Electricians who lay and inspect cable above suspended ceilings now climb to hatch after hatch to pass a line or look around. They need a four-wheeled, tethered camera robot that one person puts through a 450 mm square hatch, drives across the ceiling void and hauls back. It tows a draw line, turns on the spot between hangers and lights the dark around its camera. It must creep under low ducts, yet look over obstacles where there is room. Worn wheels are changed on site without tools.

The customer supplies three things:
- **Camera:** a 360° action camera with its own cell and Wi-Fi. It weighs 160 g and measures 64 × 68 mm and 59 mm over its lens domes. Two 3 mm fingers take an M5 screw.
- **Controller:** 24 V, fused at 2.5 A.
- **Tether:** ten cores, 5 mm thick, with a 30 mm plug. Its panel socket needs an 11 mm hole with two flats.

The maker is a small builder of electricians' site equipment. The volume pays for no moulds or dies, and one fitter assembles each robot with hand tools. It is a mid-priced professional tool, so cost matters, but less than getting the robot back.

| Target | Value |
|---|---|
| Volume | 30 a year |
| Length × width | at most 500 × 300 mm |
| Lowest void to pass | 200 mm |
| Lens height when looking around | at least 300 mm |
| Mass | at most 3.5 kg |
| Ceiling runners to cross | 40 mm high |
| Speed | at least 0.2 m/s |
| Working pull | 15 N |
| Tether loads to survive | 30 N back in work, 100 N back when hauled by hand, 30 N sideways round a hanger |
| Range | 10 m of tether |
| Power | 24 V, 26 W running; short peaks allowed |
| Surroundings | dry, dusty, up to 50 °C |

## Design

## What the void asks for

The hard pair is a 300 mm lens height and a 200 mm void. The next is the tether, which can pull harder than the robot weighs. I design for 2.7 kg, or 26.5 N.

## Design decisions

**1. The camera folds down on a mast.**
- Upright under 200 mm, the 77 mm from camera screw to camera top leaves the screw at 123 mm and the lens at 179 mm. A telescope would then need 121 mm of lift from a body that must also clear runners.
- A hinged mast needs one axis. Folded, the camera lies flat and reaches 29.5 mm above the pivot line.
- The pivot is 154.6 mm up, so the folded camera tops out at 184 mm. Upright, the lens stands at 339 mm.
- The mast folds both ways, 90° in 2.5 s.

**2. Sloping legs carry a high, narrow frame.**
- Tyres are 152 mm in diameter. A flat chassis at axle height would leave 48 mm under the base, 8 mm over a runner before the tyres sag, and the same mast would lift the lens to only 282 mm.
- Vertical 80 mm legs under the same hips would put the folded camera at 208 mm. The front wheels would lift at 26.5 × 93 / 144 = 17 N of tether pull.
- At 45° the same legs give a 299 mm wheelbase. The front lifts at 26.5 × 150 / 120 = 33 N.
- Clearance is 105 mm under the base and 54 mm under the legs.

**3. Each wheel has its own gearmotor on its axle, with the gearhead inside the wheel.**
- One motor a side would need a chain down two sloping legs. Steering only the front wheels would add joints and would not turn the robot on the spot.
- The wheels of one side run together, so the robot skids round.

| Wheel torque | N m |
|---|---|
| 15 N tow: 15 × 0.076 / 4 | 0.29 |
| Turning, all grip used at friction 1: 6.6 × 0.076 | 0.50 |
| Lifting a quarter of the weight over a 40 mm runner: 6.6 × 0.067 | 0.44 |
| Gearmotor, rated / at its current limit | 0.6 / 1.5 |

- At 32 rpm it travels 0.25 m/s.

**4. The gearmotor's shaft carries torque only.**
- A turned aluminium sleeve on the leg plate holds the gearhead and a 6807 bearing, 0.5 mm from the tyre's middle plane.
- A turned bell runs on the bearing and carries the wheel. A hexagon hub floats 0.2 mm a side in the wheel holder.
- The bell is 0.02 mm tight on the bearing. Thirty kelvin of warming takes 47 × 30 × 11.5e-6 = 0.016 mm, which leaves 0.004 mm at 50 °C and nominal sizes. Shoulders and snap rings hold the bearing endways in any case.
- Two catch levers hold each wheel. Pinching them frees it without tools.

**5. A slip clutch protects the mast drive.**
- The worm gearmotor locks itself, so the mast needs no brake.
- A keyed mast caught on a duct while the wheels push 30 N would load the worm with 30 × 0.205 = 6.2 N m. Its gearing holds 5.
- Four disc springs press two linings with 465 N. They slip at 2 × 0.35 × 465 × 0.008 = 2.6 N m, about 13 N at the camera's top.
- The camera's weight asks 0.16 × 9.81 × 0.171 = 0.27 N m.
- Limit switches in the cross housings feel the mast itself, so a slip upsets no setting.

**6. Tether pull goes into metal.**
- A milled anchor holds the socket and the draw line's eye. It is screwed to the rear cross member, and the printed housing only shrouds it.
- At 100 N the 6 mm member bends between the leg plates. Taken as freely held there, it carries 50 N × 54 mm = 2,700 N mm. About 8.5 mm of its height remains between the holes, 51 mm³, which gives 53 MPa.
- If the corner brackets hold its ends stiffly, each takes 50 × 54 × 65 / 119 = 1,470 N mm on its 3 × 12 mm leg, or 82 MPa.
- If two wheels take the 30 N sideways, each 3 mm leg plate carries 15 × 134 = 2,010 N mm. Some 27 mm of width remains beside the wire slot, so the stress is about 50 MPa.
- The socket points 15° down, so a taut tether passes about 2 mm under the folded camera's dome.

**7. Dowels square the frame.**
- Two 15 × 10 × 1.5 mm aluminium tubes form the sides and carry the looms.
- Grooves in the cross members slide over dowels in the corner brackets. No welding jig is needed.

## Ten cores and one moving loop

- Three cores feed the motors and three return. Ten metres make a 0.9 ohm loop, which loses 0.9 V at 1 A.
- One core feeds the lamps. Three carry the commands for left, right and mast.
- The driver board limits the motors to 4 × 0.43 + 0.32 = 2.04 A together, under the 2.5 A fuse.
- On board, only the mast lamps' flex bends in use. It is 3.2 mm thick and 81 mm long between two clamps that grip its jacket. Its tightest bend is estimated at 12 mm radius, still to be tested.
- The camera needs no lead.

## Making thirty a year

- **Laser-cut sheet:** leg plates, base plate and drive bracket in 5052; clutch plate in 304. Only the bracket is bent.
- **Sawn stock, then drilled or milled:** rails, mast, corner brackets, cross members and camera fork.
- **Turned:** sleeves, bells, hubs, mast foot and clutch cap. Each bearing seat is cut in one chucking with its shoulder and snap ring groove.
- **Milled:** tether anchor.
- **Nylon powder printing, PA12:** covers, housings, wheel cores and holders, and small carriers. Walls are mostly 2 mm, and ribs, catches and wire channels need no tooling.
- **Tyres:** sliced from cored sponge, skinned with resin and glued on.
- **Circuit boards, FR4:** one driver board and five lamp boards, etched and soldered.
- **Bought:** gearmotors, bearings, springs, linings, switches and connectors. The customer supplies the camera, controller and tether.

## Putting it together

1. Build the right side: rail, leg plates, brackets, loom, covers and wheel drives.
2. Add both cross members, with switches and anchor, then the left side.
3. Fit the lids, lamps and driver board. Plug in, then drop the housings on.
4. Build the mast drive on the base plate. The end screw is driven home, which sets the clutch.
5. Screw the base under the rails, plug in, and clamp the flex with 81 mm free.
6. Fit the drive cover, camera, wheels and tether.

For service, the rear housing lifts off and leaves every board plug open. Once the cross housing and lid at its end are off, a wheel drive comes out with six screws and one plug.

## Check against the brief

| Target | Verdict |
|---|---|
| 30 a year | Met; no moulds or dies. Assembly with hand tools needs a trial: bearings and dowels are pressed in |
| 500 × 300 mm | Met: 451 × 270 mm over the catch levers |
| 450 mm hatch | Met end first, mast folded: about 270 × 186 mm |
| 200 mm void | Met on the flat: camera 184 mm; the flex loop is estimated at 186 mm, to be measured. Missed over a 40 mm runner, which takes about 230 mm: the folded camera must come 30 mm lower and the loop about 10 mm, unless the buyer rules out runners in such voids |
| Lens at 300 mm | Met: 339 mm |
| 3.5 kg | To be weighed: 2.7 kg design figure; a sum of the assemblies comes nearer 3.05 kg |
| 40 mm runners | Clearance met at 54 mm, less tyre sag; climbing grip to be tested |
| 0.2 m/s | Met: 0.25 m/s at rated speed |
| 15 N pull | Torque met; grip to be tested, needs friction of 0.57 |
| Tether, 30 and 100 N back | Missed at 100 N on a stuck robot: the front wheels can lift from about 30 N, so 30 N has no margin and isn't shown either. Strength to be tested; the sections checked stay at 82 MPa or less, and 6063-T6 yields at about 170 |
| Tether, 30 N sideways | Missed if the tyres grip: it tips at 28 N; leg stress is about 50 MPa, and 5052-H32 yields at about 160 |
| 10 m range | Voltage drop met: 0.9 V of 24 V leaves about 0.24 m/s; tether drag to be tested |
| 24 V, 26 W | Not shown: 24 × 1.055 = 25.3 W running rests on an estimated 1 A for the motors, to be measured under tow; 50 W for moments at the limits |
| Dust, 50 °C | To be tested: the bearing fit has only 0.004 mm left at nominal sizes, before motor heat and tolerances. Even on a full-size bearing, an N7 bore can be only 0.008 mm tight and is then loose at 50 °C, so a tighter bore or a retaining compound must be settled first |
| Turning on the spot | Torque met: 0.57 N m even at 3.05 kg, against 0.6 rated; tyre scrub to be tested |
| Wheels without tools | Met: the catches overlap by 0.8 mm and pinch in by 1.1 mm |
| Light | To be tested |
| Mid price | Not costed; parts and hours must be priced |

Weak spots, all still open:
- A snagged tether can make the robot rear at about 33 N, and at about 30 N with the mast folded aft. That is twice the working pull, but a 100 N haul on a stuck robot will lift its front. I won't release the model below, which is still pulled at 120 mm, until the tether and the draw line pull less than 30 × 120 / 100 = 36 mm up. Whatever takes them there must still let the robot cross 40 mm runners, even aslant, and needs testing.
- Sideways, it can tip at 26.5 × 127 / 120 = 28 N if the tyres grip instead of sliding. Pulled at 36 mm, it would tip only at 28 × 120 / 36 = 93 N.
- The clutch's slip torque may scatter from about 1.8 to 3.6 N m and needs testing against the gearing's 5.

design.py (build123d, millimetres) builds the pieces and their assembly, and ends with product, the parts list, where each made piece names the folder of its shop programs. Its other words: bodies: what moves as one, the first standing still; joins: how the copies of a body hold; joints: a tree, each at 0 in the pose drawn; followers: pushed along until they touch; rolls: how it runs on the floor; cables: drawn only; order: each copy with the way it comes from, and how far; show: about six seconds of the product at work; along: threaded on before the wire is fixed; yearly: how many are made in a year; spec: the ratings, loads, sizes and flows of such a product; drives: what moves each axis; tools: tool points with their payload. Part 1 of 3:

FILE: design.py
"""Tethered four-wheeled robot that lays and inspects cable above suspended ceilings.

x points forward, y to the left, z up. "Out" is a distance from a hip's axis toward the nearer end
of the robot, "up" a height above the hips' axes, and a _Y size a distance from the middle plane.
"""
import math

from build123d import *


# ---- Stance
TYRE_D, TYRE_W, TYRE_Y = 152, 48, 79
LEG_L, LEG_SLOPE, HIP_X = 80, 45, 93
COS, SIN = math.cos(math.radians(LEG_SLOPE)), math.sin(math.radians(LEG_SLOPE))
AXLE_X, AXLE_Z = HIP_X + LEG_L * COS, TYRE_D / 2
HIP_Z = AXLE_Z + LEG_L * SIN
CORNERS = {"front left": (1, 1), "front right": (1, -1), "rear right": (-1, -1), "rear left": (-1, 1)}
WHEEL_TURNS = (0, -15, 33, 0)
WALL, PLAY, LONG_PLAY = 2, 0.2, 0.5  # printed walls, their clearance, and that of pieces that span the frame

# ---- Holes by thread size
CLEAR = {2: 2.4, 2.5: 2.9, 3: 3.4, 4: 4.5, 5: 5.3}
HEAD_ROOM = {2.5: 5.2, 3: 6.2}
SINK_D = 6.8  # countersink for ISO 10642 M3

# ---- Rails
TUBE_W, TUBE_H, TUBE_WALL, SHRINK = 10, 15, 1.5, 0.5  # wall and sleeve thickness
RAIL_L, RAIL_Y = 195, 67.5
RAIL_END = RAIL_L / 2 - HIP_X
RAIL_SCREWS = (-7, -15)  # out
RAIL_DOWEL, LONG_DOWEL, BRACKET_DOWEL = (1, -3), (-11, 3.5), (-11, -3.5)  # out and up in the leg plate; the long one enters rail and bracket
RAIL_SLOT_X, RAIL_SLOT_L, RAIL_SLOT_W = -19, 16, 6
NUT_AF, NUT_T = 5.5, 2.4  # ISO 4032 M3
CAGE_IN, CAGE_WALL, CAGE_BACK, CAGE_LIP = -19.5, 1, 0.8, 1.2
RIVET_D, RIVET_L, RIVET_HEAD_D = 5, 6, 6.5  # M3 rivet nut as set
PLATE_T = 3  # leg plates and drive bracket

# ---- Cross members
ANGLE_SHORT, ANGLE_LONG, ANGLE_T, ANGLE_L, ANGLE_OUT = 20, 40, 3, 12, 2
BAR_T, BAR_H, BAR_L = 6, 15, 106
BAR_FACE = ANGLE_OUT - ANGLE_T
BAR_OUT = BAR_FACE - BAR_T / 2
BAR_SCREWS_Y, HOUSING_SCREW_Y, LID_THREAD = (23.5, 36.5), 14.5, 7
BAR_DOWELS_Y, GROOVE_W, GROOVE_DEPTH, GROOVE_LEAD = (41.5, 51.5), 2.54, 3.3, 0.5
DOWEL_SLOT_L = 3  # in the corner bracket, as wide as the groove

# ---- Legs: x runs from the axle to the hip, z outboard from the leg plate's inner face
LEG_Y = RAIL_Y - TUBE_W / 2 - PLATE_T
LEG_R, LEG_EDGE = 22, 2
LEG_IN_Y, LEG_SEAM_Y, LEG_OUT_Y = 43, 61.5, 72
COLLAR_D, COLLAR_Y = 43, 80
PLATE_R, PASSAGE_D = 19.7, 22
SLEEVE_PCD, SLEEVE_SHORT, SLEEVE_LONG, SLEEVE_DOWEL = 34, (0, 120, 240), (60, 300), 180
DOWEL_D, DOWEL_L, LONG_DOWEL_L, DOWEL_IN, DOWEL_TIGHT, DOWEL_SLIP = 2.5, 6, 8, 3.5, 2.48, 2.53
LEG_SCREW_X, LEG_SCREW_Y, POST_D = 25, 47, 7.5
OUTER_SCREW_X, OUTER_SCREW_Y = 55, 67.5
WIRE_SLOT_OUT, WIRE_SLOT_UP, WIRE_SLOT_W, WIRE_SLOT_L = 10.5, 2.5, 7, 13

# ---- Wheel drive
MOTOR_Y, GEARHEAD_D, GEARHEAD_L, CAN_D, CAN_L = 116, 28, 35, 24.4, 31  # three planet stages on a 370-size can
MOTOR_PCD, PILOT_D, PILOT_L, SHAFT_D, SHAFT_L, FLAT, FLAT_L = 21, 12, 2, 6, 14, 0.5, 11
PLANETS_Z, PLANETS_T = -8.9, 2  # the last planet carrier, from the mounting face
MOTOR_PLUG_X, MOTOR_PLUG_H, ZH_IN, ZH_OUT = 10, 3.8, 4, 1.5  # JST ZH
SLEEVE_D, SHOULDER_D, SHOULDER_L, SLEEVE_BORE, SLEEVE_END = 39, 37.5, 1, 28.2, 3
SLEEVE_THREAD, WAIST_D, WAIST_FROM, WAIST_TO, SEAT_L = 6, 31, 10, 33.5, 10
SLEEVE_L = MOTOR_Y + SLEEVE_END - LEG_Y - PLATE_T
BEARING_D, BEARING_OD, BEARING_W, BEARING_Y = 35, 47, 7, 99  # ISO 15 size 6807
SEAT_D, BELL_BORE = BEARING_D + 0.01, BEARING_OD - 0.02  # k5 on the sleeve, N7 in the bell
RING_T, RING_B, RING_GROOVE_W, SLEEVE_GROOVE_D, BELL_GROOVE_D = 1.5, 2.3, 1.6, 33.9, 48.2  # snap rings SW35 and SB47
HUB_AF, HUB_L, HUB_GAP, HUB_SET_L, HUB_FLOAT = 15, 6.5, 0.5, 5, 1
HUB_Y = MOTOR_Y + SLEEVE_END + HUB_GAP
BELL_D, BELL_ROOM_D, BELL_HOLE_D, BELL_Y, BELL_ROOM_Y, BELL_FACE_Y = 51, 45, 35.6, 96, 108.2, 113.5
HOLDER_PCD, HOLDER_ANGLE, HOLDER_PILOT_L, NOSE_ROOM_D, NOSE_ROOM_Y = 41.5, 52, 2.5, 32.4, 120

# ---- Wheel
DISC_D, DISC_T, RECESS_D, RECESS_L = 78, 3, 39, 4
WHEEL_FACE_Y = TYRE_Y + TYRE_W + DISC_T
NICK_W, NICK_R = 2, 21
POST_W, LEVER_W, LEVER_END_T, LEVER_R, LEVER_TIP, BARB = 25, 18, 1.2, 18.5, 5, 0.8
LEVER_T, HOOK_PLAY, LEVER_STROKE, LEAD_IN = 1.9, 0.4, 1.1, 2
HOLDER_FACE_Y, BRIDGE_Y, BRIDGE_L, BRIDGE_R = 116.5, 122, 37, 4
CORE_D, CORE_BORE, FLANGE_BORE = 66, 62, 58
TYRE_BORE, CORE_BOSS_D, GUIDES, GUIDE_T, GUIDE_L, GUIDE_RAMP = 64, 48, 8, 2.5, 20, 9
RIB_D, RIB_PCD, RIBS, FLANGE_PCD, FLANGE_SEAT = 12, 64, 4, 69, 1.5

# ---- Cross housings: outlines wrap circles (out, up, radius)
FRONT_OUTLINE, FRONT_SEAM = ((0, 0, 13.5), (-4, -12, 4), (16, -13, 3), (16, -7, 3)), -9.5
REAR_OUTLINE, REAR_SEAM = ((0, 0, 15), (-6, -15, 6), (21, -13, 8)), -12
HOUSING_Y, HOUSING_SEAT = LEG_IN_Y - LONG_PLAY, -9.5
BLOCK_W, BLOCK_OUT, BLOCK_TOP, BLOCK_LOW = 25, 33, 6.5, -14
SOCKET_UP, SOCKET_D, SOCKET_IN, SOCKET_NOSE_D, PLUG_D, PLUG_L = -4, 11, 15, 9.5, 13, 30
SOCKET_FLATS, SOCKET_OUT, SOCKET_FLANGE_D, SOCKET_FLANGE_FLATS = 10.2, 2.5, 14, 12.4
SOCKET_TILT = 15  # down, so that a taut tether passes under the folded camera's lens
FRONT_LAMP_OUT = 15.4
INLINE_W, INLINE_T, INLINE_L, INLINE_Y, INLINE_UP = 6.4, 4, 8, 30, -4.5  # JST ZM sockets, and where their mouths lie in the front lid

# ---- Tether anchor: x runs aft along the socket's axis from the block's face
ANCHOR_W, ANCHOR_T, ANCHOR_TOP, ANCHOR_FLOOR, ANCHOR_LOW, ANCHOR_R = 18, 3, 7.5, -8.4, -11.5, 2.2
ANCHOR_FOOT_X, ANCHOR_FOOT_TOP, ANCHOR_SCREW_Y, ANCHOR_SCREW_UP, ANCHOR_THREAD = -21, -4.3, 5.5, -4, 6.8
EYE_D, EYE_Z, LUG_W, LUG_R = 4, -14.5, 9, 3.5

# ---- Base and mast drive
BASE_L, BASE_W, BASE_T, TRAY_H, TRAY_FLOOR, TRAY_BLOCK = 58, 146, 2, 16, 2, 15
RAIL_LOW = -TUBE_H / 2 - SHRINK
BASE_UP = RAIL_LOW - TRAY_H
BASE_SCREW_X = 20
PIVOT_UP = 22
BRACKET_Y, BRACKET_W, BRACKET_TOP, BRACKET_R = -12, 56, 32.5, 13
FOOT_W, FOOT_L, BEND_R, SHOULDER_UP = 44, 30, 3, -16
FOOT_SCREWS = [(x, y) for x in (-14, 14) for y in (-25, -36)]
GEARBOX_Y = BRACKET_Y - PLATE_T
GEARBOX_W, GEARBOX_T, GEARBOX_LOW, GEARBOX_TOP, GEARBOX_R = 46, 32, -17.5, 29.5, 10
GEARBOX_SCREWS = [(x, up) for x in (-17, 17) for up in (-8, 22)]
WORM_Y, WORM_UP, WORM_CAN_D, WORM_CAN_L = -33, -3, 28, 32
MAST_SHAFT_D, MAST_SHAFT_L, MAST_FLAT, MAST_FLAT_L, END_THREAD = 8, 30, 1, 10, 10
COVER_W, COVER_Y, COVER_TOP, COVER_R = 54, -56, 32, 12
COVER_SCREW_X, COVER_SCREW_Y = 19, -51
CAP_AF, CAP_X, CAP_PLAY = 35.6, -58, 0.5
DRIVE_PLUG = (7, -49.5, 3)

# ---- Slip clutch between the gearmotor's shaft and the mast
# The disc springs, 1.35 high when free, press with 465 N. Two linings (friction 0.35, mean radius 8) then slip at 2.6 N m, 13 N at the camera's top:
# eight times what the mast's weight asks, and half of what the gearing holds.
CLUTCH_D, LINING_T, MAST_FOOT_T, CLUTCH_PLATE_T, FOOT_PIN_D, FOOT_PIN_L = 24, 1, 5.5, 3, 2.5, 22
SPRING_D, SPRING_BORE, SPRING_T, SPRING_H, SPRINGS, CLUTCH_CAP_D, CLUTCH_CAP_T = 20, 8.2, 0.7, 1, 4, 14, 2
CLUTCH_Y, SHAFT_END_Y = TUBE_W / 2 + LINING_T, GEARBOX_Y + MAST_SHAFT_L
FOOT_PIN_Y, SPRING_Y = -CLUTCH_Y - MAST_FOOT_T / 2, CLUTCH_Y + CLUTCH_PLATE_T
CLUTCH_CAP_IN = SHAFT_END_Y - SPRING_Y - SPRINGS * SPRING_H  # the cap seats on the shaft's end, which sets the springs

# ---- The lamps' loop: a jacketed flex between two clamps, each with its x along the flex, toward the loop
LOOP_D, LOOP_SQUEEZE, LOOP_FLARE = 3.2, 0.4, 0.6
CLAMP_W, CLAMP_T, CLAMP_PITCH = 6.4, 3, 9
RAIL_CLAMP_AT, RAIL_CLAMP_TURN, RAIL_CLAMP_DIP = (20, 56, 10), -65, 10  # x, y and up
ARM_AT, ARM_TURN, ARM_SOCKET, ARM_CLAMP = (-5, 0, -20.5), 20, 12, 24.5  # the mast plug's arm, from the pivot, and what lies along it
LOOP_WAY = (((36, 42, 7), -25, 5), ((51.5, 26.5, 3), -90, 10), ((34, 11.5, 1), -170, 0))  # place, turn and dip, with the mast upright

# ---- Mast: z from the pivot
MAST_LOW, MAST_TOP = -16, 113
MAST_PLUG_H, MAST_PLUG_IN = 9, 10
LAMP_Z, LAMP_PITCH, LED_W, LED_H = 94, 12, 5, 0.8
LAMP_L, LAMP_W, LAMP_T, LAMP_END, LAMP_PAD_X, LAMP_PAD_Y = 25, 8, 0.8, 10.5, -12, 1
CARRIER_X, CARRIER_Y, CARRIER_R, CARRIER_LOW, TAPER_LOW, WIRE_HOLE_D = 20.4, 15.4, 3, 78, 68, 5
CARRIER_NECK, NECK_X = 106, 17.4
FORK_W, FORK_PIN_Z, FORK_H, FORK_SLOT_L = 15, 15, 22, 19
WING_W, WING_H, WING_T, WING_BOSS_D, WING_BOSS_H, WING_SCREW_L = 17, 9, 1.8, 9, 4, 20
FINGER_T, FINGER_Y, FINGER_R, FORK_SLOT_W = 3, 3.1, 7, 3.1  # action camera finger mount, M5
SPIGOT_X, SPIGOT_Y, SPIGOT_L, SPIGOT_SCREW = 11.7, 6.7, 14, 4
CAMERA_T, CAMERA_W, CAMERA_H, CAMERA_LOW = 24, 64, 68, 9
LENS_Y, LENS_Z, LENS_RING_D, LENS_RING_T, DOME_D, DOME_H = 11, 56, 36, 3, 34, 14.5

# ---- Limit switches (Omron D2QW size) in the mast's cradles
# A switch opens after 0.5 to 1.1 of push, the braked mast runs on 0.9 at most, and the cradle's floor would stop it at 3.2.
SWITCH_L, SWITCH_T, SWITCH_LOW, SWITCH_TOP, SWITCH_PITCH, SWITCH_LEAD_Z = 18.5, 5.3, -3, 3.5, 13, -2
PLUNGER_Y, PLUNGER_TOP, PLUNGER_PUSH, PLUNGER_STROKE = 2.6, 9.2, 1.3, 3.5
LEVEL_UP = PIVOT_UP - CARRIER_X / 2
SWITCH_UP = LEVEL_UP + PLUNGER_PUSH - PLUNGER_TOP
CRADLE_UP, CRADLE_W, CRADLE_RAMP = LEVEL_UP - 2.1, 16.5, 8  # floor

# ---- Driver board: x is out
BOARD_IN, BOARD_OUT, BOARD_L, BOARD_T, BOARD_TOP = -8, 25, 76, 1.6, -14.5
BOARD_SCREWS = [(x, y) for x in (-4, 21) for y in (-34, 34)]
NOTCH_W, NOTCH_OUT = 39, 1
PH_PITCH, PH_W, PH_H, PH_MATED, PLUG_GRIP = 2, 4.5, 6, 8, 0.04  # JST PH
ROW_OUT, BACK_ROW_OUT = 8.5, 15
HEADERS = {"tether": (10, BACK_ROW_OUT, 23), "left loom": (6, ROW_OUT, -20), "right loom": (6, ROW_OUT, 20),
           "rear left": (2, ROW_OUT, -31.5), "rear right": (2, ROW_OUT, 31.5), "rear switch": (2, BACK_ROW_OUT, -13)}
TAIL_LED_OUT, TAIL_LED_Y = 22, 24

BOTTOM = (Align.CENTER, Align.CENTER, Align.MIN)
TOP = (Align.CENTER, Align.CENTER, Align.MAX)


# ================================================================ Shared outlines and places
def polar(d, angle):
    """The point at that angle on a circle of diameter d."""
    return d / 2 * math.cos(math.radians(angle)), d / 2 * math.sin(math.radians(angle))


def at_y(y):
    """The plane at that y, with the robot's x and z as its own x and y; it faces -y."""
    return Plane.XZ.offset(-y)


def wrap(circles, plane=Plane.XY, grow=0):
    """The outline of a band drawn round circles (u, v, radius), listed anticlockwise."""
    rounds = [(u, v, r + grow) for u, v, r in circles]
    pairs = list(zip(rounds, rounds[1:] + rounds[:1]))
    normals = [math.degrees(math.atan2(b[1] - a[1], b[0] - a[0]) - math.acos((a[2] - b[2]) / math.dist(a[:2], b[:2]))) for a, b in pairs]
    with BuildSketch(plane) as outline:
        with BuildLine():
            for k, (a, b) in enumerate(pairs):
                sweep = (normals[k] - normals[k - 1]) % 360
                ThreePointArc(*[Vector(a[:2]) + Vector(polar(2 * a[2], normals[k - 1] + sweep * part)) for part in (0, 0.5, 1)])
                Line(*[Vector(c[:2]) + Vector(polar(2 * c[2], normals[k])) for c in (a, b)])
        make_face()
    return outline.sketch


def arch(plane, width, low, top, radius):
    """An upright rectangle with its two upper corners rounded."""
    with BuildSketch(plane) as outline:
        with Locations((0, (low + top) / 2)):
            Rectangle(width, top - low)
        fillet(outline.vertices().group_by(Axis.Y)[-1], radius)
    return outline.sketch


def oval(z, radius):
    """A leg's outline, from axle to hip."""
    return wrap(((0, 0, radius), (LEG_L, 0, radius)), Plane.XY.offset(z))


def in_leg(out, up, hand=1):
    """A point beside the hip in a leg's own x and y. Front right and rear left legs have hand 1."""
    return LEG_L - out * COS + up * SIN, hand * (-out * SIN - up * COS)


def in_bracket(out, up):
    """A point beside the hip in a corner bracket's own x and z."""
    return ANGLE_OUT - out, up


def heading(at, turn, dip=0):
    """A place whose x is turned about the upright and then dips below the level."""
    return Pos(at) * Rot(0, 0, turn) * Rot(0, dip, 0)


def spans(x, y, z):
    """Centre and sizes of the box between three pairs of limits."""
    return tuple(sum(p) / 2 for p in (x, y, z)), [abs(p[1] - p[0]) for p in (x, y, z)]


def block(x, y, z):
    centre, size = spans(x, y, z)
    return Solid.make_box(*size, Plane(Vector(centre) - Vector(size) / 2))


RAIL_HOLES_X = [end * (HIP_X + out) for end in (-1, 1) for out in RAIL_SCREWS]
RAIL_PINS = [(end * (HIP_X + out), up) for end in (-1, 1) for out, up in (RAIL_DOWEL, LONG_DOWEL)]
LEG_DOWELS = (RAIL_DOWEL, LONG_DOWEL, BRACKET_DOWEL)
HOLDER_SCREWS = [polar(HOLDER_PCD, half + side * HOLDER_ANGLE) for half in (0, 180) for side in (-1, 1)]
LID_POSTS_Y = (-HOUSING_SCREW_Y, 0, HOUSING_SCREW_Y)
TILTED = Pos(BLOCK_OUT, 0, SOCKET_UP) * Rot(0, SOCKET_TILT, 0)  # the tether anchor in the rear housing
ANCHOR_SCREWS = [Plane((BAR_FACE, side * ANCHOR_SCREW_Y, ANCHOR_SCREW_UP), z_dir=(1, 0, 0)).location for side in (-1, 1)]
LEG_SCREWS = [(LEG_SCREW_X, 0), *[polar(SLEEVE_PCD, a) for a in SLEEVE_LONG]]
MOTOR_SCREWS = [polar(MOTOR_PCD, 45 + 90 * k) for k in range(4)]
FLANGE_SCREWS = [polar(FLANGE_PCD, 45 + 360 / RIBS * k) for k in range(RIBS)]
BASE_SCREWS = [(x, y) for x in (-BASE_SCREW_X, BASE_SCREW_X) for y in (-RAIL_Y, RAIL_Y)]
COVER_SCREWS = [(x, COVER_SCREW_Y) for x in (-COVER_SCREW_X, COVER_SCREW_X)]
RAIL_CLAMP, ARM = heading(RAIL_CLAMP_AT, RAIL_CLAMP_TURN, RAIL_CLAMP_DIP), heading(ARM_AT, ARM_TURN)
CLAMP_SCREWS = [Pos(0, side * CLAMP_PITCH / 2) for side in (-1, 1)]


def clamp_outline(plane):
    with BuildSketch(plane) as outline:
        SlotCenterToCenter(CLAMP_PITCH, CLAMP_W, rotation=90)
    return outline.sketch


def clamp_groove():
    """What a loop clamp and its seat leave for the flex: tighter than its jacket, and flared at both mouths."""
    grip, end = (LOOP_D - LOOP_SQUEEZE) / 2, CLAMP_W / 2
    with BuildPart() as groove:
        with BuildSketch():
            Polygon((0, 0), (end + 1, 0), (end + 1, grip + LOOP_FLARE), (end, grip + LOOP_FLARE), (end - 2 * LOOP_FLARE, grip), (0, grip), align=None)
            mirror(about=Plane.YZ)
        revolve(axis=Axis.X)
    return groove.part


# ================================================================ Skeleton
def make_rail():
    """The right rail as it lies; the left one is the same, turned end for end."""
    with BuildPart() as rail:
        with BuildSketch(Plane.YZ):
            Rectangle(TUBE_W, TUBE_H)
            Rectangle(TUBE_W - 2 * TUBE_WALL, TUBE_H - 2 * TUBE_WALL, mode=Mode.SUBTRACT)
        extrude(amount=RAIL_L / 2, both=True)
        with BuildSketch():  # the mast's leads come out here
            with Locations((RAIL_SLOT_X, 0)):
                SlotOverall(RAIL_SLOT_L, RAIL_SLOT_W)
        extrude(amount=TUBE_H, mode=Mode.SUBTRACT)
        with BuildSketch(Plane.XZ):
            with Locations(*[(x, 0) for x in RAIL_HOLES_X]):
                Circle(CLEAR[3] / 2)
            with Locations(*RAIL_PINS):
                Circle((DOWEL_D + 0.05) / 2)
        extrude(amount=-TUBE_W, mode=Mode.SUBTRACT)
        with Locations((-BASE_SCREW_X, 0), (BASE_SCREW_X, 0)):  # for the rivet nuts
            Cylinder(RIVET_D / 2, TUBE_H, align=TOP, mode=Mode.SUBTRACT)
    return rail.part


def make_nut_cage():
    """Fills the rail's bore, stops on its end, and holds two nuts against its inner wall; the loom's small plugs pass through its channel.

    x is out, and z runs outboard from the wall."""
    wide, deep, floor = TUBE_H - 2 * (TUBE_WALL + PLAY), TUBE_W - 2 * TUBE_WALL - PLAY, NUT_T + CAGE_BACK
    with BuildPart() as cage:
        add(block((CAGE_IN, RAIL_END), (-wide / 2, wide / 2), (PLAY, deep)))
        chamfer(cage.edges().group_by(Axis.X)[0], 0.4)
        add(block((RAIL_END, RAIL_END + CAGE_LIP), (-TUBE_H / 2, TUBE_H / 2), (PLAY - TUBE_WALL, deep - CAGE_LIP)))
        with Locations((0, 0, floor)):
            Box(RAIL_L, wide - 2 * CAGE_WALL, TUBE_W, align=BOTTOM, mode=Mode.SUBTRACT)
        with BuildSketch():
            with Locations(*[(out, 0) for out in RAIL_SCREWS]):
                RegularPolygon((NUT_AF - PLUG_GRIP) / 2, 6, major_radius=False, rotation=30)
            with Locations(*[(out, side * up) for out, up in (RAIL_DOWEL, LONG_DOWEL) for side in (-1, 1)]):  # room for the dowels' tips
                Circle(DOWEL_D / 2 + PLAY)
        extrude(amount=NUT_T, mode=Mode.SUBTRACT)
        with Locations(*[(out, 0, floor) for out in RAIL_SCREWS]):
            Hole(CLEAR[3] / 2, floor)
    return cage.part


def make_leg_plate():
    """One flat plate serves all corners; two of them lie turned over."""
    with BuildPart() as plate:
        extrude(oval(0, PLATE_R), PLATE_T)
        with BuildSketch():
            Circle(CAN_D / 2 + 0.3)
            with Locations(*LEG_SCREWS, *[polar(SLEEVE_PCD, a) for a in SLEEVE_SHORT]):
                Circle(CLEAR[2.5] / 2)
            with Locations(polar(SLEEVE_PCD, SLEEVE_DOWEL)):
                Circle((DOWEL_D + 0.1) / 2)
            with Locations((OUTER_SCREW_X, 0)):
                Circle(2.5 / 2)
            with Locations(*[in_leg(out, 0) for out in RAIL_SCREWS]):
                Circle(CLEAR[3] / 2)
            with Locations(*[in_leg(*at) for at in LEG_DOWELS]):
                Circle(DOWEL_TIGHT / 2)
            with Locations(in_leg(WIRE_SLOT_OUT, WIRE_SLOT_UP)):
                SlotOverall(WIRE_SLOT_L, WIRE_SLOT_W, rotation=LEG_SLOPE - 90)
        extrude(amount=PLATE_T, mode=Mode.SUBTRACT)
    return plate.part


def make_corner_bracket():
    """The short leg (x) sits on two of the leg plate's dowels: a hole places it, and a slot that points at the hole keeps it from turning.

    The long leg (y) has two dowels of its own for the cross member's groove."""
    with BuildPart() as bracket:
        with BuildSketch():
            Rectangle(ANGLE_SHORT, ANGLE_T, align=Align.MIN)
            Rectangle(ANGLE_T, ANGLE_LONG, align=Align.MIN)
        extrude(amount=ANGLE_L / 2, both=True)
        with Locations(*[Plane.XZ.shift_origin((ANGLE_OUT - out, 0, 0)) for out in RAIL_SCREWS]):
            Hole(CLEAR[3] / 2, ANGLE_T)
        with Locations(*[Plane((ANGLE_T, LEG_Y - y, 0), z_dir=(1, 0, 0)) for y in BAR_SCREWS_Y]):
            Hole(CLEAR[4] / 2, ANGLE_T)
        with BuildSketch(Plane.XZ):
            with Locations(in_bracket(*LONG_DOWEL)):
                Circle(DOWEL_SLIP / 2)
            with Locations(in_bracket(*BRACKET_DOWEL)):
                SlotOverall(DOWEL_SLOT_L, GROOVE_W, rotation=90)
        extrude(amount=-ANGLE_T, mode=Mode.SUBTRACT)
        with Locations(*[Plane((ANGLE_T, LEG_Y - y, 0), z_dir=(1, 0, 0)) for y in BAR_DOWELS_Y]):
            Hole(DOWEL_TIGHT / 2, ANGLE_T)
    return bracket.part


def make_cross_member():
    """The groove at each end slides over a corner bracket's two dowels and stops on the inner one; that squares the frame and sets its width."""
    end, flank = BAR_L / 2, GROOVE_W / 2
    with BuildPart() as bar:
        Box(BAR_T, BAR_L, BAR_H)
        with BuildSketch(Plane.YZ.offset(BAR_T / 2)):
            with Locations((end, 0)):
                SlotCenterToCenter(2 * (end - BAR_DOWELS_Y[0]), GROOVE_W)
            Polygon((end, -flank - GROOVE_LEAD), (end, flank + GROOVE_LEAD), (end - GROOVE_LEAD, flank), (end - GROOVE_LEAD, -flank), align=None)
            mirror(about=Plane.YZ)
        extrude(amount=-GROOVE_DEPTH, mode=Mode.SUBTRACT)
        with BuildSketch(Plane.YZ):
            with Locations(*[(side * y, 0) for side in (-1, 1) for y in BAR_SCREWS_Y]):
                Circle(4 / 2)
            with Locations((SWITCH_PITCH / 2, SWITCH_UP)):  # the switch's screw
                Circle(3 / 2)
            with Locations((-SWITCH_PITCH / 2, SWITCH_UP)):  # and its post
                Circle(3.1 / 2)
            with Locations(*[(side * ANCHOR_SCREW_Y, ANCHOR_SCREW_UP) for side in (-1, 1)]):
                Circle(CLEAR[3] / 2)
        extrude(amount=BAR_T, both=True, mode=Mode.SUBTRACT)
        with GridLocations(0, 2 * HOUSING_SCREW_Y, 1, 2):
            Hole(CLEAR[3] / 2)
        with Locations((0, 0, -BAR_H / 2)):  # the lid's screw
            Cylinder(3 / 2, LID_THREAD, align=BOTTOM, mode=Mode.SUBTRACT)
            Cylinder(2.5 / 2, LID_THREAD + 1.5, align=BOTTOM, mode=Mode.SUBTRACT)
    return bar.part


def anchor_outline(plane):
    """From the side: the foot on the cross member, a floor under the socket, the head that holds it, and the draw line's lug."""
    tilt = math.radians(SOCKET_TILT)
    heel, toe = (((BAR_FACE - BLOCK_OUT - z * math.sin(tilt)) / math.cos(tilt), z) for z in (ANCHOR_LOW, ANCHOR_FOOT_TOP))
    low, top = EYE_Z - LUG_W / 2, EYE_Z + LUG_W / 2
    lug = [(0, low), (LUG_W, low), (LUG_W, top)]
    roots = [(0, ANCHOR_LOW), (0, top), (-ANCHOR_T, ANCHOR_FLOOR), (ANCHOR_FOOT_X, ANCHOR_FLOOR)]
    with BuildSketch(plane) as outline:
        Polygon(heel, roots[0], *lug, roots[1], (0, ANCHOR_TOP), (-ANCHOR_T, ANCHOR_TOP), *roots[2:], (ANCHOR_FOOT_X, ANCHOR_FOOT_TOP), toe, align=None)
        for corners, radius in ((roots, ANCHOR_R), (lug, LUG_R)):
            fillet([outline.vertices().sort_by_distance(corner)[0] for corner in corners], radius)
    return outline.sketch


def flatted(plane, d, flats):
    """A circle with a flat above and below."""
    with BuildSketch(plane) as outline:
        Circle(d / 2)
        Rectangle(d + 1, flats, mode=Mode.INTERSECT)
    return outline.sketch


def make_tether_anchor():
    """Takes the tether's pull from the socket to the rear cross member; a draw line ties into its eye."""
    with BuildPart() as anchor:
        extrude(anchor_outline(Plane.XZ), ANCHOR_W / 2, both=True)
        extrude(flatted(Plane.YZ, SOCKET_D + 0.1, SOCKET_FLATS + 0.1), -ANCHOR_T, mode=Mode.SUBTRACT)
        with Locations(Plane((LUG_W / 2, 0, EYE_Z), z_dir=(0, 1, 0))):
            Hole(EYE_D / 2)
        with Locations(*[TILTED.inverse() * place for place in ANCHOR_SCREWS]):
            Cylinder(3 / 2, ANCHOR_THREAD, align=BOTTOM, mode=Mode.SUBTRACT)
            Cylinder(2.5 / 2, ANCHOR_THREAD + 1, align=BOTTOM, mode=Mode.SUBTRACT)
    return anchor.part


def make_base_plate():
    with BuildPart() as plate:
        with BuildSketch():
            RectangleRounded(BASE_L, BASE_W, 1)
            with Locations(*BASE_SCREWS, *FOOT_SCREWS, *COVER_SCREWS):
                Circle(CLEAR[3] / 2, mode=Mode.SUBTRACT)
        extrude(amount=BASE_T)
    return plate.part


def make_base_tray():
    """Insulates the base plate and spaces it from the rails; its lips centre it between them, and it carries the loop's fixed clamp."""
    lip_y, seat = RAIL_Y - TUBE_W / 2 - SHRINK - LONG_PLAY, Pos(0, 0, -BASE_UP) * RAIL_CLAMP
    with BuildPart() as tray:
        with BuildSketch(Plane.YZ):
            Rectangle(BASE_W, TRAY_FLOOR, align=(Align.CENTER, Align.MIN))
            inner = BASE_W / 2 - TRAY_BLOCK
            Polygon((inner, 0), (BASE_W / 2, 0), (BASE_W / 2, TRAY_H), (lip_y, TRAY_H), (lip_y, TRAY_H + 1),
                    (lip_y - 1, TRAY_H + 2), (inner, TRAY_H + 2), align=None)
            mirror(about=Plane.YZ)
        extrude(amount=BASE_L / 2, both=True)
        with BuildPart():  # the clamp's seat leans out of the left block
            extrude(clamp_outline(Plane(seat)), -1.5 * TRAY_H)
            split(bisect_by=at_y(lip_y))
        with BuildSketch():
            with Locations(*BASE_SCREWS, *COVER_SCREWS):
                Circle(CLEAR[3] / 2)
            with Locations((0, BRACKET_Y - FOOT_L / 2)):  # locates the drive bracket
                Rectangle(FOOT_W + 2 * PLAY, FOOT_L + 2 * PLAY)
        extrude(amount=TRAY_H, mode=Mode.SUBTRACT)
        with BuildSketch():  # pockets
            with GridLocations(0, BASE_W - TRAY_BLOCK, 1, 2):
                RectangleRounded(2 * BASE_SCREW_X - 12, TRAY_BLOCK - 2 * WALL, 2)
        extrude(amount=TRAY_H - WALL, mode=Mode.SUBTRACT)
        add(seat * clamp_groove(), mode=Mode.SUBTRACT)
        with Locations(*[seat * screw for screw in CLAMP_SCREWS]):  # for the inserts
            Cylinder(3 / 2, 4, align=TOP, mode=Mode.SUBTRACT)
    return tray.part


def make_loop_clamp():
    """Screwed down on its seat, it squeezes the flex's jacket, so that neither pull nor twist reaches a crimp."""
    with BuildPart() as clamp:
        extrude(clamp_outline(Plane.XY), CLAMP_T)
        chamfer(clamp.edges().group_by(Axis.Z)[-1], 0.4)
        add(clamp_groove(), mode=Mode.SUBTRACT)
        with Locations(*CLAMP_SCREWS):
            Hole(CLEAR[2] / 2)
    return clamp.part


# ================================================================ Leg covers
def make_inner_leg_cover():
    face, seam = LEG_IN_Y - LEG_Y, LEG_SEAM_Y - LEG_Y
    with BuildPart() as cover:
        extrude(oval(face, LEG_R), seam - face)
        fillet(cover.edges().group_by(Axis.Z)[0], LEG_EDGE)
        extrude(oval(face + WALL, LEG_R - WALL), seam - face, mode=Mode.SUBTRACT)
        with Locations((LEG_L, 0, face + WALL)):
            Hole(PASSAGE_D / 2, WALL)
        with BuildSketch(Plane.XY.offset(face + WALL)):  # posts that bear on the leg plate
            with Locations(*LEG_SCREWS):
                Circle(POST_D / 2)
        extrude(amount=-face - WALL)
        with Locations(*[Plane((x, y, face), z_dir=(0, 0, -1)) for x, y in LEG_SCREWS]):
            CounterBoreHole(CLEAR[2.5] / 2, HEAD_ROOM[2.5] / 2, LEG_SCREW_Y - LEG_IN_Y, -face)
    return cover.part


def make_outer_leg_cover_a():
    """For the front right and rear left legs. The rail's end lies in its fork."""
    seam, face = LEG_SEAM_Y - LEG_Y, LEG_OUT_Y - LEG_Y
    rail_end = Plane((*in_leg(RAIL_END + PLAY, 0), 0), x_dir=(COS, SIN, 0), z_dir=(0, 0, 1))
    fork = TUBE_H + 2 * (SHRINK + PLAY)
    with BuildPart() as cover:
        extrude(oval(seam, LEG_R), face - seam)
        fillet(cover.edges().group_by(Axis.Z)[-1], LEG_EDGE)
        extrude(oval(seam, LEG_R - WALL), face - seam - WALL, mode=Mode.SUBTRACT)
        with Locations((0, 0, face - WALL)):  # dust collar that reaches into the wheel
            Cylinder(COLLAR_D / 2, COLLAR_Y - LEG_OUT_Y + WALL, align=BOTTOM)
        Hole(SLEEVE_D / 2 + PLAY)
        with Locations((LEG_SCREW_X, 0, PLATE_T), (OUTER_SCREW_X, 0, PLATE_T)):
            Cylinder(POST_D / 2, face - PLATE_T, align=BOTTOM)
        with Locations((LEG_SCREW_X, 0, PLATE_T)):  # for the insert
            Cylinder(3.5 / 2, 6, align=BOTTOM, mode=Mode.SUBTRACT)
        with Locations((OUTER_SCREW_X, 0, face)):
            CounterBoreHole(CLEAR[2.5] / 2, HEAD_ROOM[2.5] / 2, LEG_OUT_Y - OUTER_SCREW_Y)
        with BuildSketch(rail_end.offset(PLATE_T)):  # cheeks above and below the rail
            Rectangle(LEG_R + RAIL_END, fork + 2 * WALL, align=(Align.MIN, Align.CENTER))
            with Locations((RAIL_END + PLAY, 0)):
                Circle(LEG_R - WALL / 2, mode=Mode.INTERSECT)
        extrude(amount=face - PLATE_T - WALL / 2)
        with BuildSketch(rail_end):
            Rectangle(2 * LEG_R, fork, align=(Align.MIN, Align.CENTER))
        extrude(amount=face, mode=Mode.SUBTRACT)
    return cover.part


def make_outer_leg_cover_b():
    """For the front left and rear right legs."""
    other = make_outer_leg_cover_a()
    with BuildPart() as cover:
        add(other)
        mirror(about=Plane.XZ, mode=Mode.REPLACE)
    return cover.part


# ================================================================ Wheel drive
def make_motor_sleeve():
    """Stands on the leg plate, holds the gearmotor by its face and carries the wheel bearing between a shoulder and a snap ring."""
    seat = BEARING_Y - LEG_Y - PLATE_T
    with BuildPart() as sleeve:
        with BuildSketch(Plane.XZ):
            Polygon((SLEEVE_BORE / 2 + 0.3, 0), (SLEEVE_D / 2, 0), (SLEEVE_D / 2, WAIST_FROM), (WAIST_D / 2, WAIST_FROM),
                    (WAIST_D / 2, WAIST_TO), (SLEEVE_D / 2, WAIST_TO), (SLEEVE_D / 2, seat - SHOULDER_L),
                    (SHOULDER_D / 2, seat - SHOULDER_L), (SHOULDER_D / 2, seat), (SEAT_D / 2, seat),
                    (SEAT_D / 2, seat + SEAT_L - 0.5), (SEAT_D / 2 - 0.5, seat + SEAT_L), (WAIST_D / 2, seat + SEAT_L),
                    (WAIST_D / 2, SLEEVE_L - 0.5), (WAIST_D / 2 - 0.5, SLEEVE_L), (PILOT_D / 2 + 0.05, SLEEVE_L),
                    (PILOT_D / 2 + 0.05, SLEEVE_L - SLEEVE_END), (SLEEVE_BORE / 2, SLEEVE_L - SLEEVE_END),
                    (SLEEVE_BORE / 2, 0.3), align=None)
        revolve(axis=Axis.Z)
        with BuildSketch(Plane.XY.offset(seat + BEARING_W)):
            Circle(SLEEVE_D / 2)
            Circle(SLEEVE_GROOVE_D / 2, mode=Mode.SUBTRACT)
        extrude(amount=RING_GROOVE_W, mode=Mode.SUBTRACT)
        with Locations(*[(x, y, SLEEVE_L) for x, y in MOTOR_SCREWS]):
            CounterSinkHole(CLEAR[3] / 2, SINK_D / 2, SLEEVE_END, 90)
        with Locations(*[polar(SLEEVE_PCD, a) for a in SLEEVE_SHORT + SLEEVE_LONG]):
            Cylinder(2.5 / 2, SLEEVE_THREAD, align=BOTTOM, mode=Mode.SUBTRACT)
            Cylinder(2.05 / 2, SLEEVE_THREAD + 1.5, align=BOTTOM, mode=Mode.SUBTRACT)
        with Locations(polar(SLEEVE_PCD, SLEEVE_DOWEL)):
            Cylinder(DOWEL_TIGHT / 2, DOWEL_IN + 1.5, align=BOTTOM, mode=Mode.SUBTRACT)
    return sleeve.part


def make_shaft_hub():
    """Floats in the holder's hexagon, along the axle and across it, so that the gearmotor's shaft carries torque only."""
    with BuildPart() as hub:
        with BuildSketch():
            RegularPolygon(HUB_AF / 2, 6, major_radius=False)
        extrude(amount=HUB_L)
        with BuildSketch(Plane.XZ):  # bore, and lead-in for the holder
            Polygon((SHAFT_D / 2 + 0.3, 0), (HUB_AF / 2 + 2, 0), (HUB_AF / 2 + 2, HUB_L - 2), (HUB_AF / 2, HUB_L),
                    (SHAFT_D / 2, HUB_L), (SHAFT_D / 2, 0.3), align=None)
        revolve(axis=Axis.Z, mode=Mode.INTERSECT)
        with BuildSketch(Plane.XZ):  # M4 set screw
            with Locations((0, HUB_L / 2)):
                Circle(4 / 2)
        extrude(amount=-HUB_AF, mode=Mode.SUBTRACT)
    return hub.part


def make_bearing_bell():
    """A ring that turns on the wheel bearing, holds it between a shoulder and a snap ring, and carries the holder; z from the bearing's inner face."""
    mouth, room, face = (y - BEARING_Y for y in (BELL_Y, BELL_ROOM_Y, BELL_FACE_Y))
    rim, seat, hole = BELL_D / 2, BELL_BORE / 2, BELL_HOLE_D / 2
    with BuildPart() as bell:
        with BuildSketch(Plane.XZ):
            Polygon((seat + 0.5, mouth), (rim, mouth), (rim, face - 0.5), (rim - 0.5, face), (hole + 0.4, face), (hole, face - 0.4), (hole, room),
                    (BELL_ROOM_D / 2, room), (BELL_ROOM_D / 2, BEARING_W), (seat, BEARING_W), (seat, mouth + 0.5), align=None)
        revolve(axis=Axis.Z)
        Cylinder(BELL_GROOVE_D / 2, RING_GROOVE_W, align=TOP, mode=Mode.SUBTRACT)
        with Locations(*[(x, y, face) for x, y in HOLDER_SCREWS]):
            Hole(3 / 2, face - room)
    return bell.part


def make_wheel_holder():
    """Square post with two ribbed catch levers. The hub drives the post, which bridges the sleeve's nose to a flange on the bell; z from the bell's face."""
    face, room, bridge, end = (y - BELL_FACE_Y for y in (HOLDER_FACE_Y, NOSE_ROOM_Y, BRIDGE_Y, WHEEL_FACE_Y))
    root, back, hook, tip = LEVER_R - LEVER_T, LEVER_R - LEVER_END_T, LEVER_R + PLAY + BARB, end + LEVER_TIP
    with BuildPart() as holder:
        Cylinder(BELL_D / 2, face, align=BOTTOM)
        chamfer(holder.edges().sort_by(Axis.Z)[-1], 0.8)
        Cylinder(BELL_HOLE_D / 2 - PLAY, HOLDER_PILOT_L, align=TOP)
        chamfer(holder.edges().sort_by(Axis.Z)[0], 0.4)
        with BuildSketch(Plane.XY.offset(face)):
            RectangleRounded(BRIDGE_L, POST_W, BRIDGE_R)
        extrude(amount=bridge - face)
        with BuildSketch(Plane.XY.offset(face)):
            RectangleRounded(POST_W, POST_W, 1.5)
        extrude(amount=end - face)
        chamfer(holder.edges().group_by(Axis.Z)[-1], 0.6)
        with BuildPart():  # the levers taper, so that they bend evenly
            with BuildSketch(Plane.YZ):
                Polygon((root, face), (LEVER_R + 0.6, face), (LEVER_R, face + 1), (LEVER_R, end + HOOK_PLAY), (hook, end + HOOK_PLAY), (hook, end + 1),
                        (LEVER_R - 0.3, tip), (back, tip), (back, end), (root, face + 1), align=None)
                with Locations(*[(back + 0.1, end + z) for z in (2, 4)]):  # stiffening ribs across the tip
                    Circle(0.6)
                mirror(about=Plane.YZ)
            extrude(amount=LEVER_W / 2, both=True)
            extrude(arch(Plane.XZ, LEVER_W, face, tip, 1.5 * LEAD_IN), POST_W, both=True, mode=Mode.INTERSECT)
        with Locations((0, 0, end - 0.6)):  # stops the pinched levers before they are overbent
            Box(LEVER_W / 3, 2 * (back - LEVER_STROKE), 2, align=TOP)
        with Locations((0, 0, room)):  # room for the sleeve's nose, and the hexagon's lead-in
            Cylinder(NOSE_ROOM_D / 2, room + HOLDER_PILOT_L, align=TOP, mode=Mode.SUBTRACT)
            Cone(HUB_AF / 2 + 1, HUB_AF / 2, 1, align=BOTTOM, mode=Mode.SUBTRACT)
        with BuildSketch(Plane.XY.offset(room)):
            RegularPolygon(HUB_AF / 2 + PLAY, 6, major_radius=False, rotation=30)
        extrude(amount=HUB_Y + HUB_L + HUB_FLOAT - NOSE_ROOM_Y, mode=Mode.SUBTRACT)
        Hole(SHAFT_D / 2 + 2 * PLAY)  # the shaft's end lies flush in the post
        with Locations(*[(x, y, face) for x, y in HOLDER_SCREWS]):
            CounterSinkHole(CLEAR[3] / 2, SINK_D / 2, face, 90)
    return holder.part


def make_wheel_core():
    """Outer disc, barrel with four driving ribs, and the square socket; z from the tyre's inner face."""
    face, end, pilot = HOLDER_FACE_Y - TYRE_Y, TYRE_W + DISC_T, BELL_D / 2 + PLAY
    with BuildPart() as core:
        with BuildSketch():
            Circle(CORE_D / 2)
            with PolarLocations(RIB_PCD / 2, RIBS, 45):
                Circle(RIB_D / 2)
            Circle(CORE_BORE / 2, mode=Mode.SUBTRACT)
        extrude(amount=TYRE_W)
        with Locations((0, 0, TYRE_W)):
            Cylinder(DISC_D / 2, DISC_T, align=BOTTOM)
            Cylinder(CORE_BOSS_D / 2, TYRE_W - face, align=TOP)
        chamfer(core.edges().group_by(Axis.Z)[-1], 0.5)
        with BuildPart(mode=Mode.PRIVATE) as guide:  # centres the wheel on the bell before the levers enter, and keeps it from rocking
            with BuildSketch(Plane.XZ):
                wall, boss, start = CORE_BORE / 2 + 0.5, CORE_BOSS_D / 2 - 0.5, face - GUIDE_L
                Polygon((wall, start - GUIDE_RAMP), (wall, TYRE_W), (boss, TYRE_W), (boss, face), (pilot, face), (pilot, start), align=None)
            extrude(amount=GUIDE_T / 2, both=True)
        with PolarLocations(0, GUIDES):
            add(guide.part)
        square, step = POST_W + 2 * PLAY, BRIDGE_Y + PLAY - TYRE_Y
        for width, height, corner, start, stop, lead_in in (  # sockets for the holder's bridge, its post and its levers
                (BRIDGE_L + 2 * PLAY, square, BRIDGE_R, face, step, LEAD_IN / 2), (square, square, 0.5, step, end, LEAD_IN / 4),
                (LEVER_W + 4 * PLAY, 2 * (LEVER_R + PLAY), 0.5, face, end, LEAD_IN)):
            with BuildSketch(Plane.XY.offset(start)):
                RectangleRounded(width + 2 * lead_in, height + 2 * lead_in, corner + lead_in)
            with BuildSketch(Plane.XY.offset(start + lead_in)) as throat:
                RectangleRounded(width, height, corner)
            loft(ruled=True, mode=Mode.SUBTRACT)
            extrude(throat.sketch, stop - start - lead_in, mode=Mode.SUBTRACT)
        with BuildSketch(Plane.XY.offset(end)):  # finger room beside the post
            Circle(RECESS_D / 2)
            Rectangle(RECESS_D + 1, 2 * (LEVER_R + PLAY), mode=Mode.INTERSECT)
        extrude(amount=-RECESS_L, mode=Mode.SUBTRACT)
        with BuildSketch(Plane.XY.offset(end)):  # four nicks in its rim
            for angle in (0, 90):
                SlotOverall(2 * NICK_R, NICK_W, rotation=angle)
        extrude(amount=-DISC_T, mode=Mode.SUBTRACT)
        with Locations(*FLANGE_SCREWS):  # for the inserts
            Cylinder(3.5 / 2, 6, align=BOTTOM, mode=Mode.SUBTRACT)
    return core.part


def make_wheel_flange():
    """Holds the sponge from the inner side; z from the tyre's inner face."""
    with BuildPart() as flange:
        with BuildSketch(Plane.XZ):
            pilot = CORE_BORE / 2 - PLAY
            Polygon((FLANGE_BORE / 2, -DISC_T), (DISC_D / 2 - 0.5, -DISC_T), (DISC_D / 2, 0.5 - DISC_T), (DISC_D / 2, 0),
                    (pilot, 0), (pilot, 2.1), (pilot - 0.4, 2.5), (FLANGE_BORE / 2, 2.5), align=None)
        revolve(axis=Axis.Z)
        with Locations(*[Plane((x, y, -DISC_T), z_dir=(0, 0, -1)) for x, y in FLANGE_SCREWS]):
            CounterBoreHole(CLEAR[2.5] / 2, HEAD_ROOM[2.5] / 2, DISC_T - FLANGE_SEAT, DISC_T)
    return flange.part


def make_tyre():
    """Sponge ring as sliced. It is stretched over the core, whose ribs sink into it, and it flattens under the robot's weight."""
    with BuildPart() as tyre:
        Cylinder(TYRE_D / 2, TYRE_W, align=BOTTOM)
        Hole(TYRE_BORE / 2)
    return tyre.part

# ================================================================ Cross housings: x is out, z is up
def housing_body(outline):
    """The hollow housing between two hips, with the mast's cradle and the posts that clamp the cross member."""
    with BuildPart() as body:
        skin = extrude(wrap(outline, Plane.XZ), HOUSING_Y, both=True)
        extrude(wrap(outline, Plane.XZ, -WALL), HOUSING_Y - WALL, both=True, mode=Mode.SUBTRACT)
        with BuildPart():
            with Locations(*[(BAR_OUT, side * HOUSING_SCREW_Y) for side in (-1, 1)]):
                Box(BAR_T + 3, 9, 4 * BAR_H)
            with Locations((BAR_OUT, 0, -BAR_H / 2)):
                Box(BAR_T + 3, 9, BAR_H, align=TOP)
            add(block((-20, 20), (-HOUSING_SCREW_Y, HOUSING_SCREW_Y), (BAR_H / 2, 20)))
            add(skin, mode=Mode.INTERSECT)
            Box(40, BAR_L, BAR_H - 3, mode=Mode.SUBTRACT)
            with Locations((BAR_OUT, 0)):
                Box(BAR_T + 2 * PLAY, BAR_L, BAR_H, mode=Mode.SUBTRACT)
        with BuildSketch(at_y(HOUSING_Y)):  # passages into the legs
            Circle(PASSAGE_D / 2)
        extrude(amount=WALL, mode=Mode.SUBTRACT)
        with BuildSketch(at_y(-HOUSING_Y)):
            Circle(PASSAGE_D / 2)
        extrude(amount=-WALL, mode=Mode.SUBTRACT)
        with BuildSketch(Plane.YZ):
            half = CRADLE_W / 2
            Polygon((-half, CRADLE_UP), (half, CRADLE_UP), (half + CRADLE_RAMP, CRADLE_UP + 6), (-half - CRADLE_RAMP, CRADLE_UP + 6), align=None)
        extrude(amount=20, both=True, mode=Mode.SUBTRACT)
        with Locations((BAR_FACE + SWITCH_T / 2, 0)):  # window for the limit switch
            Box(SWITCH_T + 0.6, SWITCH_L + 0.6, 20, align=BOTTOM, mode=Mode.SUBTRACT)
        with Locations(*[(BAR_OUT, side * HOUSING_SCREW_Y, BAR_H / 2) for side in (-1, 1)]):  # for the inserts
            Cylinder(4 / 2, 3.5, align=BOTTOM, mode=Mode.SUBTRACT)
        with Locations(*[(BAR_OUT, y, HOUSING_SEAT) for y in LID_POSTS_Y]):
            Cylinder(CLEAR[3] / 2, 10, align=BOTTOM, mode=Mode.SUBTRACT)
            Cylinder(HEAD_ROOM[3] / 2, 15, align=TOP, mode=Mode.SUBTRACT)
    return body.part


def front_body():
    shell = housing_body(FRONT_OUTLINE)
    back, first, last = FRONT_LAMP_OUT, -LAMP_END, LAMP_L - LAMP_END
    with BuildPart() as body:
        add(shell)
        with BuildPart():  # pocket for the lamp board
            add(block((back - 1.6, back + 3), (first - 2, last + 2), (FRONT_SEAM - 6, FRONT_SEAM + 6)))
            extrude(wrap(FRONT_OUTLINE, Plane.XZ, -WALL / 2), HOUSING_Y, both=True, mode=Mode.INTERSECT)
        low, top = FRONT_SEAM - LAMP_W / 2, FRONT_SEAM + LAMP_W / 2
        add(block((back - PLAY, back + LAMP_T + PLAY), (first - PLAY, last + PLAY), (low, top + 2 * PLAY)), mode=Mode.SUBTRACT)
        add(block((back, back + LAMP_T + LED_H + PLAY), (first + 1, last - 1), (low + 1, top - 1)), mode=Mode.SUBTRACT)
        add(block((back - 2, back), (-LAMP_PAD_X - 2, last - 0.5), (low + 1.5, top - 1.5)), mode=Mode.SUBTRACT)
        with BuildSketch(Plane.YZ.offset(back)):
            with Locations(*[(side * LAMP_PITCH / 2, FRONT_SEAM) for side in (-1, 1)]):
                Rectangle(LED_W + 1, LED_W + 1)
        extrude(amount=5, mode=Mode.SUBTRACT)
    return body.part


def rear_body():
    """Its square block shrouds the tether's anchor without touching it."""
    shell, face, gap = housing_body(REAR_OUTLINE), Plane(TILTED * Plane.YZ.location), ANCHOR_W / 2 + 0.3
    with BuildPart() as body:
        add(shell)
        with BuildPart() as socket_block:
            add(block((12, 40), (-BLOCK_W / 2, BLOCK_W / 2), (BLOCK_LOW, BLOCK_TOP)))
            fillet(socket_block.edges().filter_by(Axis.X), 1)
            split(bisect_by=face, keep=Keep.BOTTOM)
            extrude(wrap(REAR_OUTLINE, Plane.XZ, -WALL / 2), BLOCK_W, both=True, mode=Mode.SUBTRACT)
        with BuildPart(mode=Mode.SUBTRACT):
            add(block((8, 40), (WALL - BLOCK_W / 2, BLOCK_W / 2 - WALL), (REAR_SEAM, BLOCK_TOP - WALL)))
            split(bisect_by=face.offset(-WALL), keep=Keep.BOTTOM)
        for back, top in ((ANCHOR_T + 0.3, ANCHOR_TOP + 0.3), (2 * ANCHOR_T, 0)):  # room for the anchor's head and floor
            add(TILTED * block((-back, 1), (-gap, gap), (ANCHOR_LOW - 0.5, top)), mode=Mode.SUBTRACT)
        with BuildSketch(Plane.YZ.offset(TAIL_LED_OUT)):
            with Locations((-TAIL_LED_Y, REAR_SEAM), (TAIL_LED_Y, REAR_SEAM)):
                Circle(3.6 / 2)
        extrude(amount=BLOCK_OUT, mode=Mode.SUBTRACT)
    return body.part


def upper_half(body, seam):
    """What lies above the seam, opened at its ends to drop over the cross member."""
    with BuildPart() as half:
        add(body)
        split(bisect_by=Plane.XY.offset(seam), keep=Keep.TOP)
        for side in (-1, 1):
            add(block((BAR_OUT - BAR_T / 2 - 0.4, PASSAGE_D / 2 - 1), (side * (HOUSING_Y - WALL), side * HOUSING_Y), (seam, 0)), mode=Mode.SUBTRACT)
        add(block((-9, 1), (-20, 20), (seam, 0)) & lid_posts(PLAY), mode=Mode.SUBTRACT)
    return half.part


def lid_posts(grow=0):
    """The room that the lid's posts take: the middle one for its own screw, the others for the housing's."""
    with BuildPart() as posts:
        with Locations(*[(BAR_OUT, y) for y in LID_POSTS_Y]):
            Box(BAR_T + 3 + 2 * grow, 9 + 2 * grow, 2 * BAR_H, align=TOP)
    return posts.part


def lower_half(body, outline, seam):
    """What lies below the seam, with the posts that rise to the cross member."""
    posts = lid_posts()
    with BuildPart() as half:
        add(block((-40, 40), (-BASE_W, BASE_W), (-40, seam)))
        with BuildPart():
            add(posts)
            extrude(wrap(outline, Plane.XZ, -WALL - PLAY), HOUSING_Y, both=True, mode=Mode.INTERSECT)
        add(body, mode=Mode.INTERSECT)
    return half.part


def make_front_housing():
    return upper_half(front_body(), FRONT_SEAM)


def make_front_lid():
    half = lower_half(front_body(), FRONT_OUTLINE, FRONT_SEAM)
    floor = min(up - r for _, up, r in FRONT_OUTLINE) + WALL / 2
    jaw, low, top = INLINE_T / 2 + PLAY, INLINE_UP - INLINE_W / 2, INLINE_UP + INLINE_W / 2 + 0.1
    with BuildPart() as lid:
        add(half)
        for side in (-1, 1):  # a seat with two catches for the head lamp's and the switch's socket
            middle = Pos(ROW_OUT, side * (INLINE_Y - INLINE_L / 2))
            with BuildPart():
                add(middle * block((0.5 - jaw, jaw - 0.5), (-INLINE_L / 2 - 1.4, INLINE_L / 2 + 1.4), (floor, low + 0.5)))
                add(middle * block((-jaw, jaw), (-INLINE_L / 2 - PLAY, INLINE_L / 2 + PLAY), (low, top)), mode=Mode.SUBTRACT)
            with BuildSketch(Plane(middle * Plane.XZ.location)):
                Polygon((jaw, floor), (jaw + 1, floor), (jaw + 1, top + 1.5), (jaw, top + 1.5), (jaw - 0.6, top + 0.3), (jaw - 0.6, top), (jaw, top), align=None)
                mirror(about=Plane.YZ)
            extrude(amount=INLINE_L / 2 - 1, both=True)
    return lid.part


def make_rear_housing():
    """Lifts off and leaves all plugs open from above."""
    return upper_half(rear_body(), REAR_SEAM)


def make_rear_lid():
    half = lower_half(rear_body(), REAR_OUTLINE, REAR_SEAM)
    with BuildPart() as lid:
        add(half)
        with BuildPart():  # bosses and pads under the driver board
            with Locations(*[(x, y, BOARD_TOP - BOARD_T) for x, y in BOARD_SCREWS]):
                Cylinder(6.5 / 2, 5, align=TOP)
            with Locations(*[(x, side * y, BOARD_TOP - BOARD_T) for x, y in ((4, 12), (ROW_OUT + 2.7, 23), (20, 14)) for side in (-1, 1)]):
                Cylinder(3 / 2, 5, align=TOP)
            extrude(wrap(REAR_OUTLINE, Plane.XZ, -WALL / 2), HOUSING_Y, both=True, mode=Mode.INTERSECT)
        with Locations(*[(x, y, BOARD_TOP - BOARD_T) for x, y in BOARD_SCREWS]):
            Cylinder(3 / 2, 3.2, align=TOP, mode=Mode.SUBTRACT)
    return lid.part


# ================================================================ Mast drive: the robot's x and y, z is up
def make_drive_bracket():
    with BuildPart() as bracket:
        with BuildSketch(Plane.YZ) as section:  # foot and bend
            toe, top = BRACKET_Y - FOOT_L, BASE_UP + PLATE_T
            Polygon((toe, BASE_UP), (BRACKET_Y, BASE_UP), (BRACKET_Y, SHOULDER_UP), (GEARBOX_Y, SHOULDER_UP), (GEARBOX_Y, top), (toe, top), align=None)
            fillet(section.vertices().sort_by_distance((GEARBOX_Y, top))[0], BEND_R)
            fillet(section.vertices().sort_by_distance((BRACKET_Y, BASE_UP))[0], BEND_R + PLATE_T)
        extrude(amount=FOOT_W / 2, both=True)
        extrude(arch(at_y(BRACKET_Y), BRACKET_W, SHOULDER_UP, BRACKET_TOP, BRACKET_R), PLATE_T, dir=(0, -1, 0))
        with Locations(Plane((0, BRACKET_Y, PIVOT_UP), z_dir=(0, 1, 0))):
            Hole(PILOT_D / 2 + 0.1, PLATE_T)
        with Locations(*[Plane((x, BRACKET_Y, up), z_dir=(0, 1, 0)) for x, up in GEARBOX_SCREWS]):
            CounterSinkHole(CLEAR[3] / 2, SINK_D / 2, PLATE_T, 90)
        with Locations(*[(x, y, BASE_UP + PLATE_T) for x, y in FOOT_SCREWS]):
            Hole(3 / 2, PLATE_T)
    return bracket.part


def make_drive_cover():
    low, depth = BASE_UP + TRAY_FLOOR, GEARBOX_Y - COVER_Y
    with BuildPart() as cover:
        extrude(arch(at_y(GEARBOX_Y), COVER_W, low, COVER_TOP, COVER_R), depth, dir=(0, -1, 0))
        extrude(arch(at_y(GEARBOX_Y), COVER_W - 2 * WALL, low, COVER_TOP - WALL, COVER_R - WALL), depth - WALL, dir=(0, -1, 0), mode=Mode.SUBTRACT)
        with BuildSketch(Plane.YZ.offset(-COVER_W / 2)):  # drops over the motor cap
            with Locations((WORM_Y, WORM_UP)):
                RegularPolygon(CAP_AF / 2 + CAP_PLAY, 8, major_radius=False, rotation=22.5)
                Rectangle(CAP_AF + 2 * CAP_PLAY, CAP_AF, align=(Align.CENTER, Align.MAX))
            with Locations((GEARBOX_Y, WORM_UP + CAP_AF / 3)):
                Rectangle(CAP_AF / 4, CAP_AF, align=(Align.CENTER, Align.MAX))
        extrude(amount=WALL, mode=Mode.SUBTRACT)
        with BuildSketch(at_y(COVER_Y)):  # the motor's lead passes here
            with Locations((DRIVE_PLUG[0] - 10, low)):
                SlotCenterToCenter(2 * (DRIVE_PLUG[2] + 3 - low), 6, rotation=90)
        extrude(amount=-WALL, mode=Mode.SUBTRACT)
        with Locations(*[(x, y, low) for x, y in COVER_SCREWS]):
            Cylinder(POST_D / 2, 8, align=BOTTOM)
            Cylinder(4 / 2, 6, align=BOTTOM, mode=Mode.SUBTRACT)
    return cover.part


def make_motor_cap():
    """Eight-sided cap on the mast motor's can, along z; its lip is trapped behind the drive cover's wall."""
    length = -CAP_X - GEARBOX_W / 2
    with BuildPart() as cap:
        with BuildSketch() as section:
            RegularPolygon(CAP_AF / 2, 8, major_radius=False, rotation=22.5)
            fillet(section.vertices(), 3)
        extrude(amount=length)
        fillet(cap.edges().group_by(Axis.Z)[-1], 1.5)
        with BuildSketch():
            Rectangle(12, CAP_AF / 2 + 3, align=(Align.CENTER, Align.MIN))
        extrude(amount=(COVER_W - GEARBOX_W) / 2 - WALL - CAP_PLAY)
        Cylinder(WORM_CAN_D / 2 + PLAY, length - WALL, align=BOTTOM, mode=Mode.SUBTRACT)
        chamfer(cap.edges().filter_by(GeomType.CIRCLE).group_by(Axis.Z)[0].sort_by(SortBy.RADIUS)[-1], 0.5)
    return cap.part


# ================================================================ Mast
def make_mast_foot():
    """The clutch's fixed disc, pinned to the gearmotor's shaft (z)."""
    with BuildPart() as foot:
        Cylinder(CLUTCH_D / 2, MAST_FOOT_T, align=BOTTOM)
        with Locations(Plane.XY.rotated((180, 0, 0))):
            CounterSinkHole(MAST_SHAFT_D / 2, MAST_SHAFT_D / 2 + 0.3, counter_sink_angle=90)
        with Locations(Plane((0, 0, MAST_FOOT_T / 2), z_dir=(0, 1, 0))):
            Hole(FOOT_PIN_D / 2)
    return foot.part


def make_clutch_plate():
    """The clutch's sliding disc; the shaft's flat drives it."""
    bore = MAST_SHAFT_D / 2 + 0.05
    with BuildPart() as plate:
        with BuildSketch():
            Circle(CLUTCH_D / 2)
            Circle(bore, mode=Mode.SUBTRACT)
            with Locations((bore - MAST_FLAT, 0)):
                Rectangle(2 * MAST_FLAT, MAST_SHAFT_D, align=(Align.MIN, Align.CENTER))
        extrude(amount=CLUTCH_PLATE_T)
    return plate.part
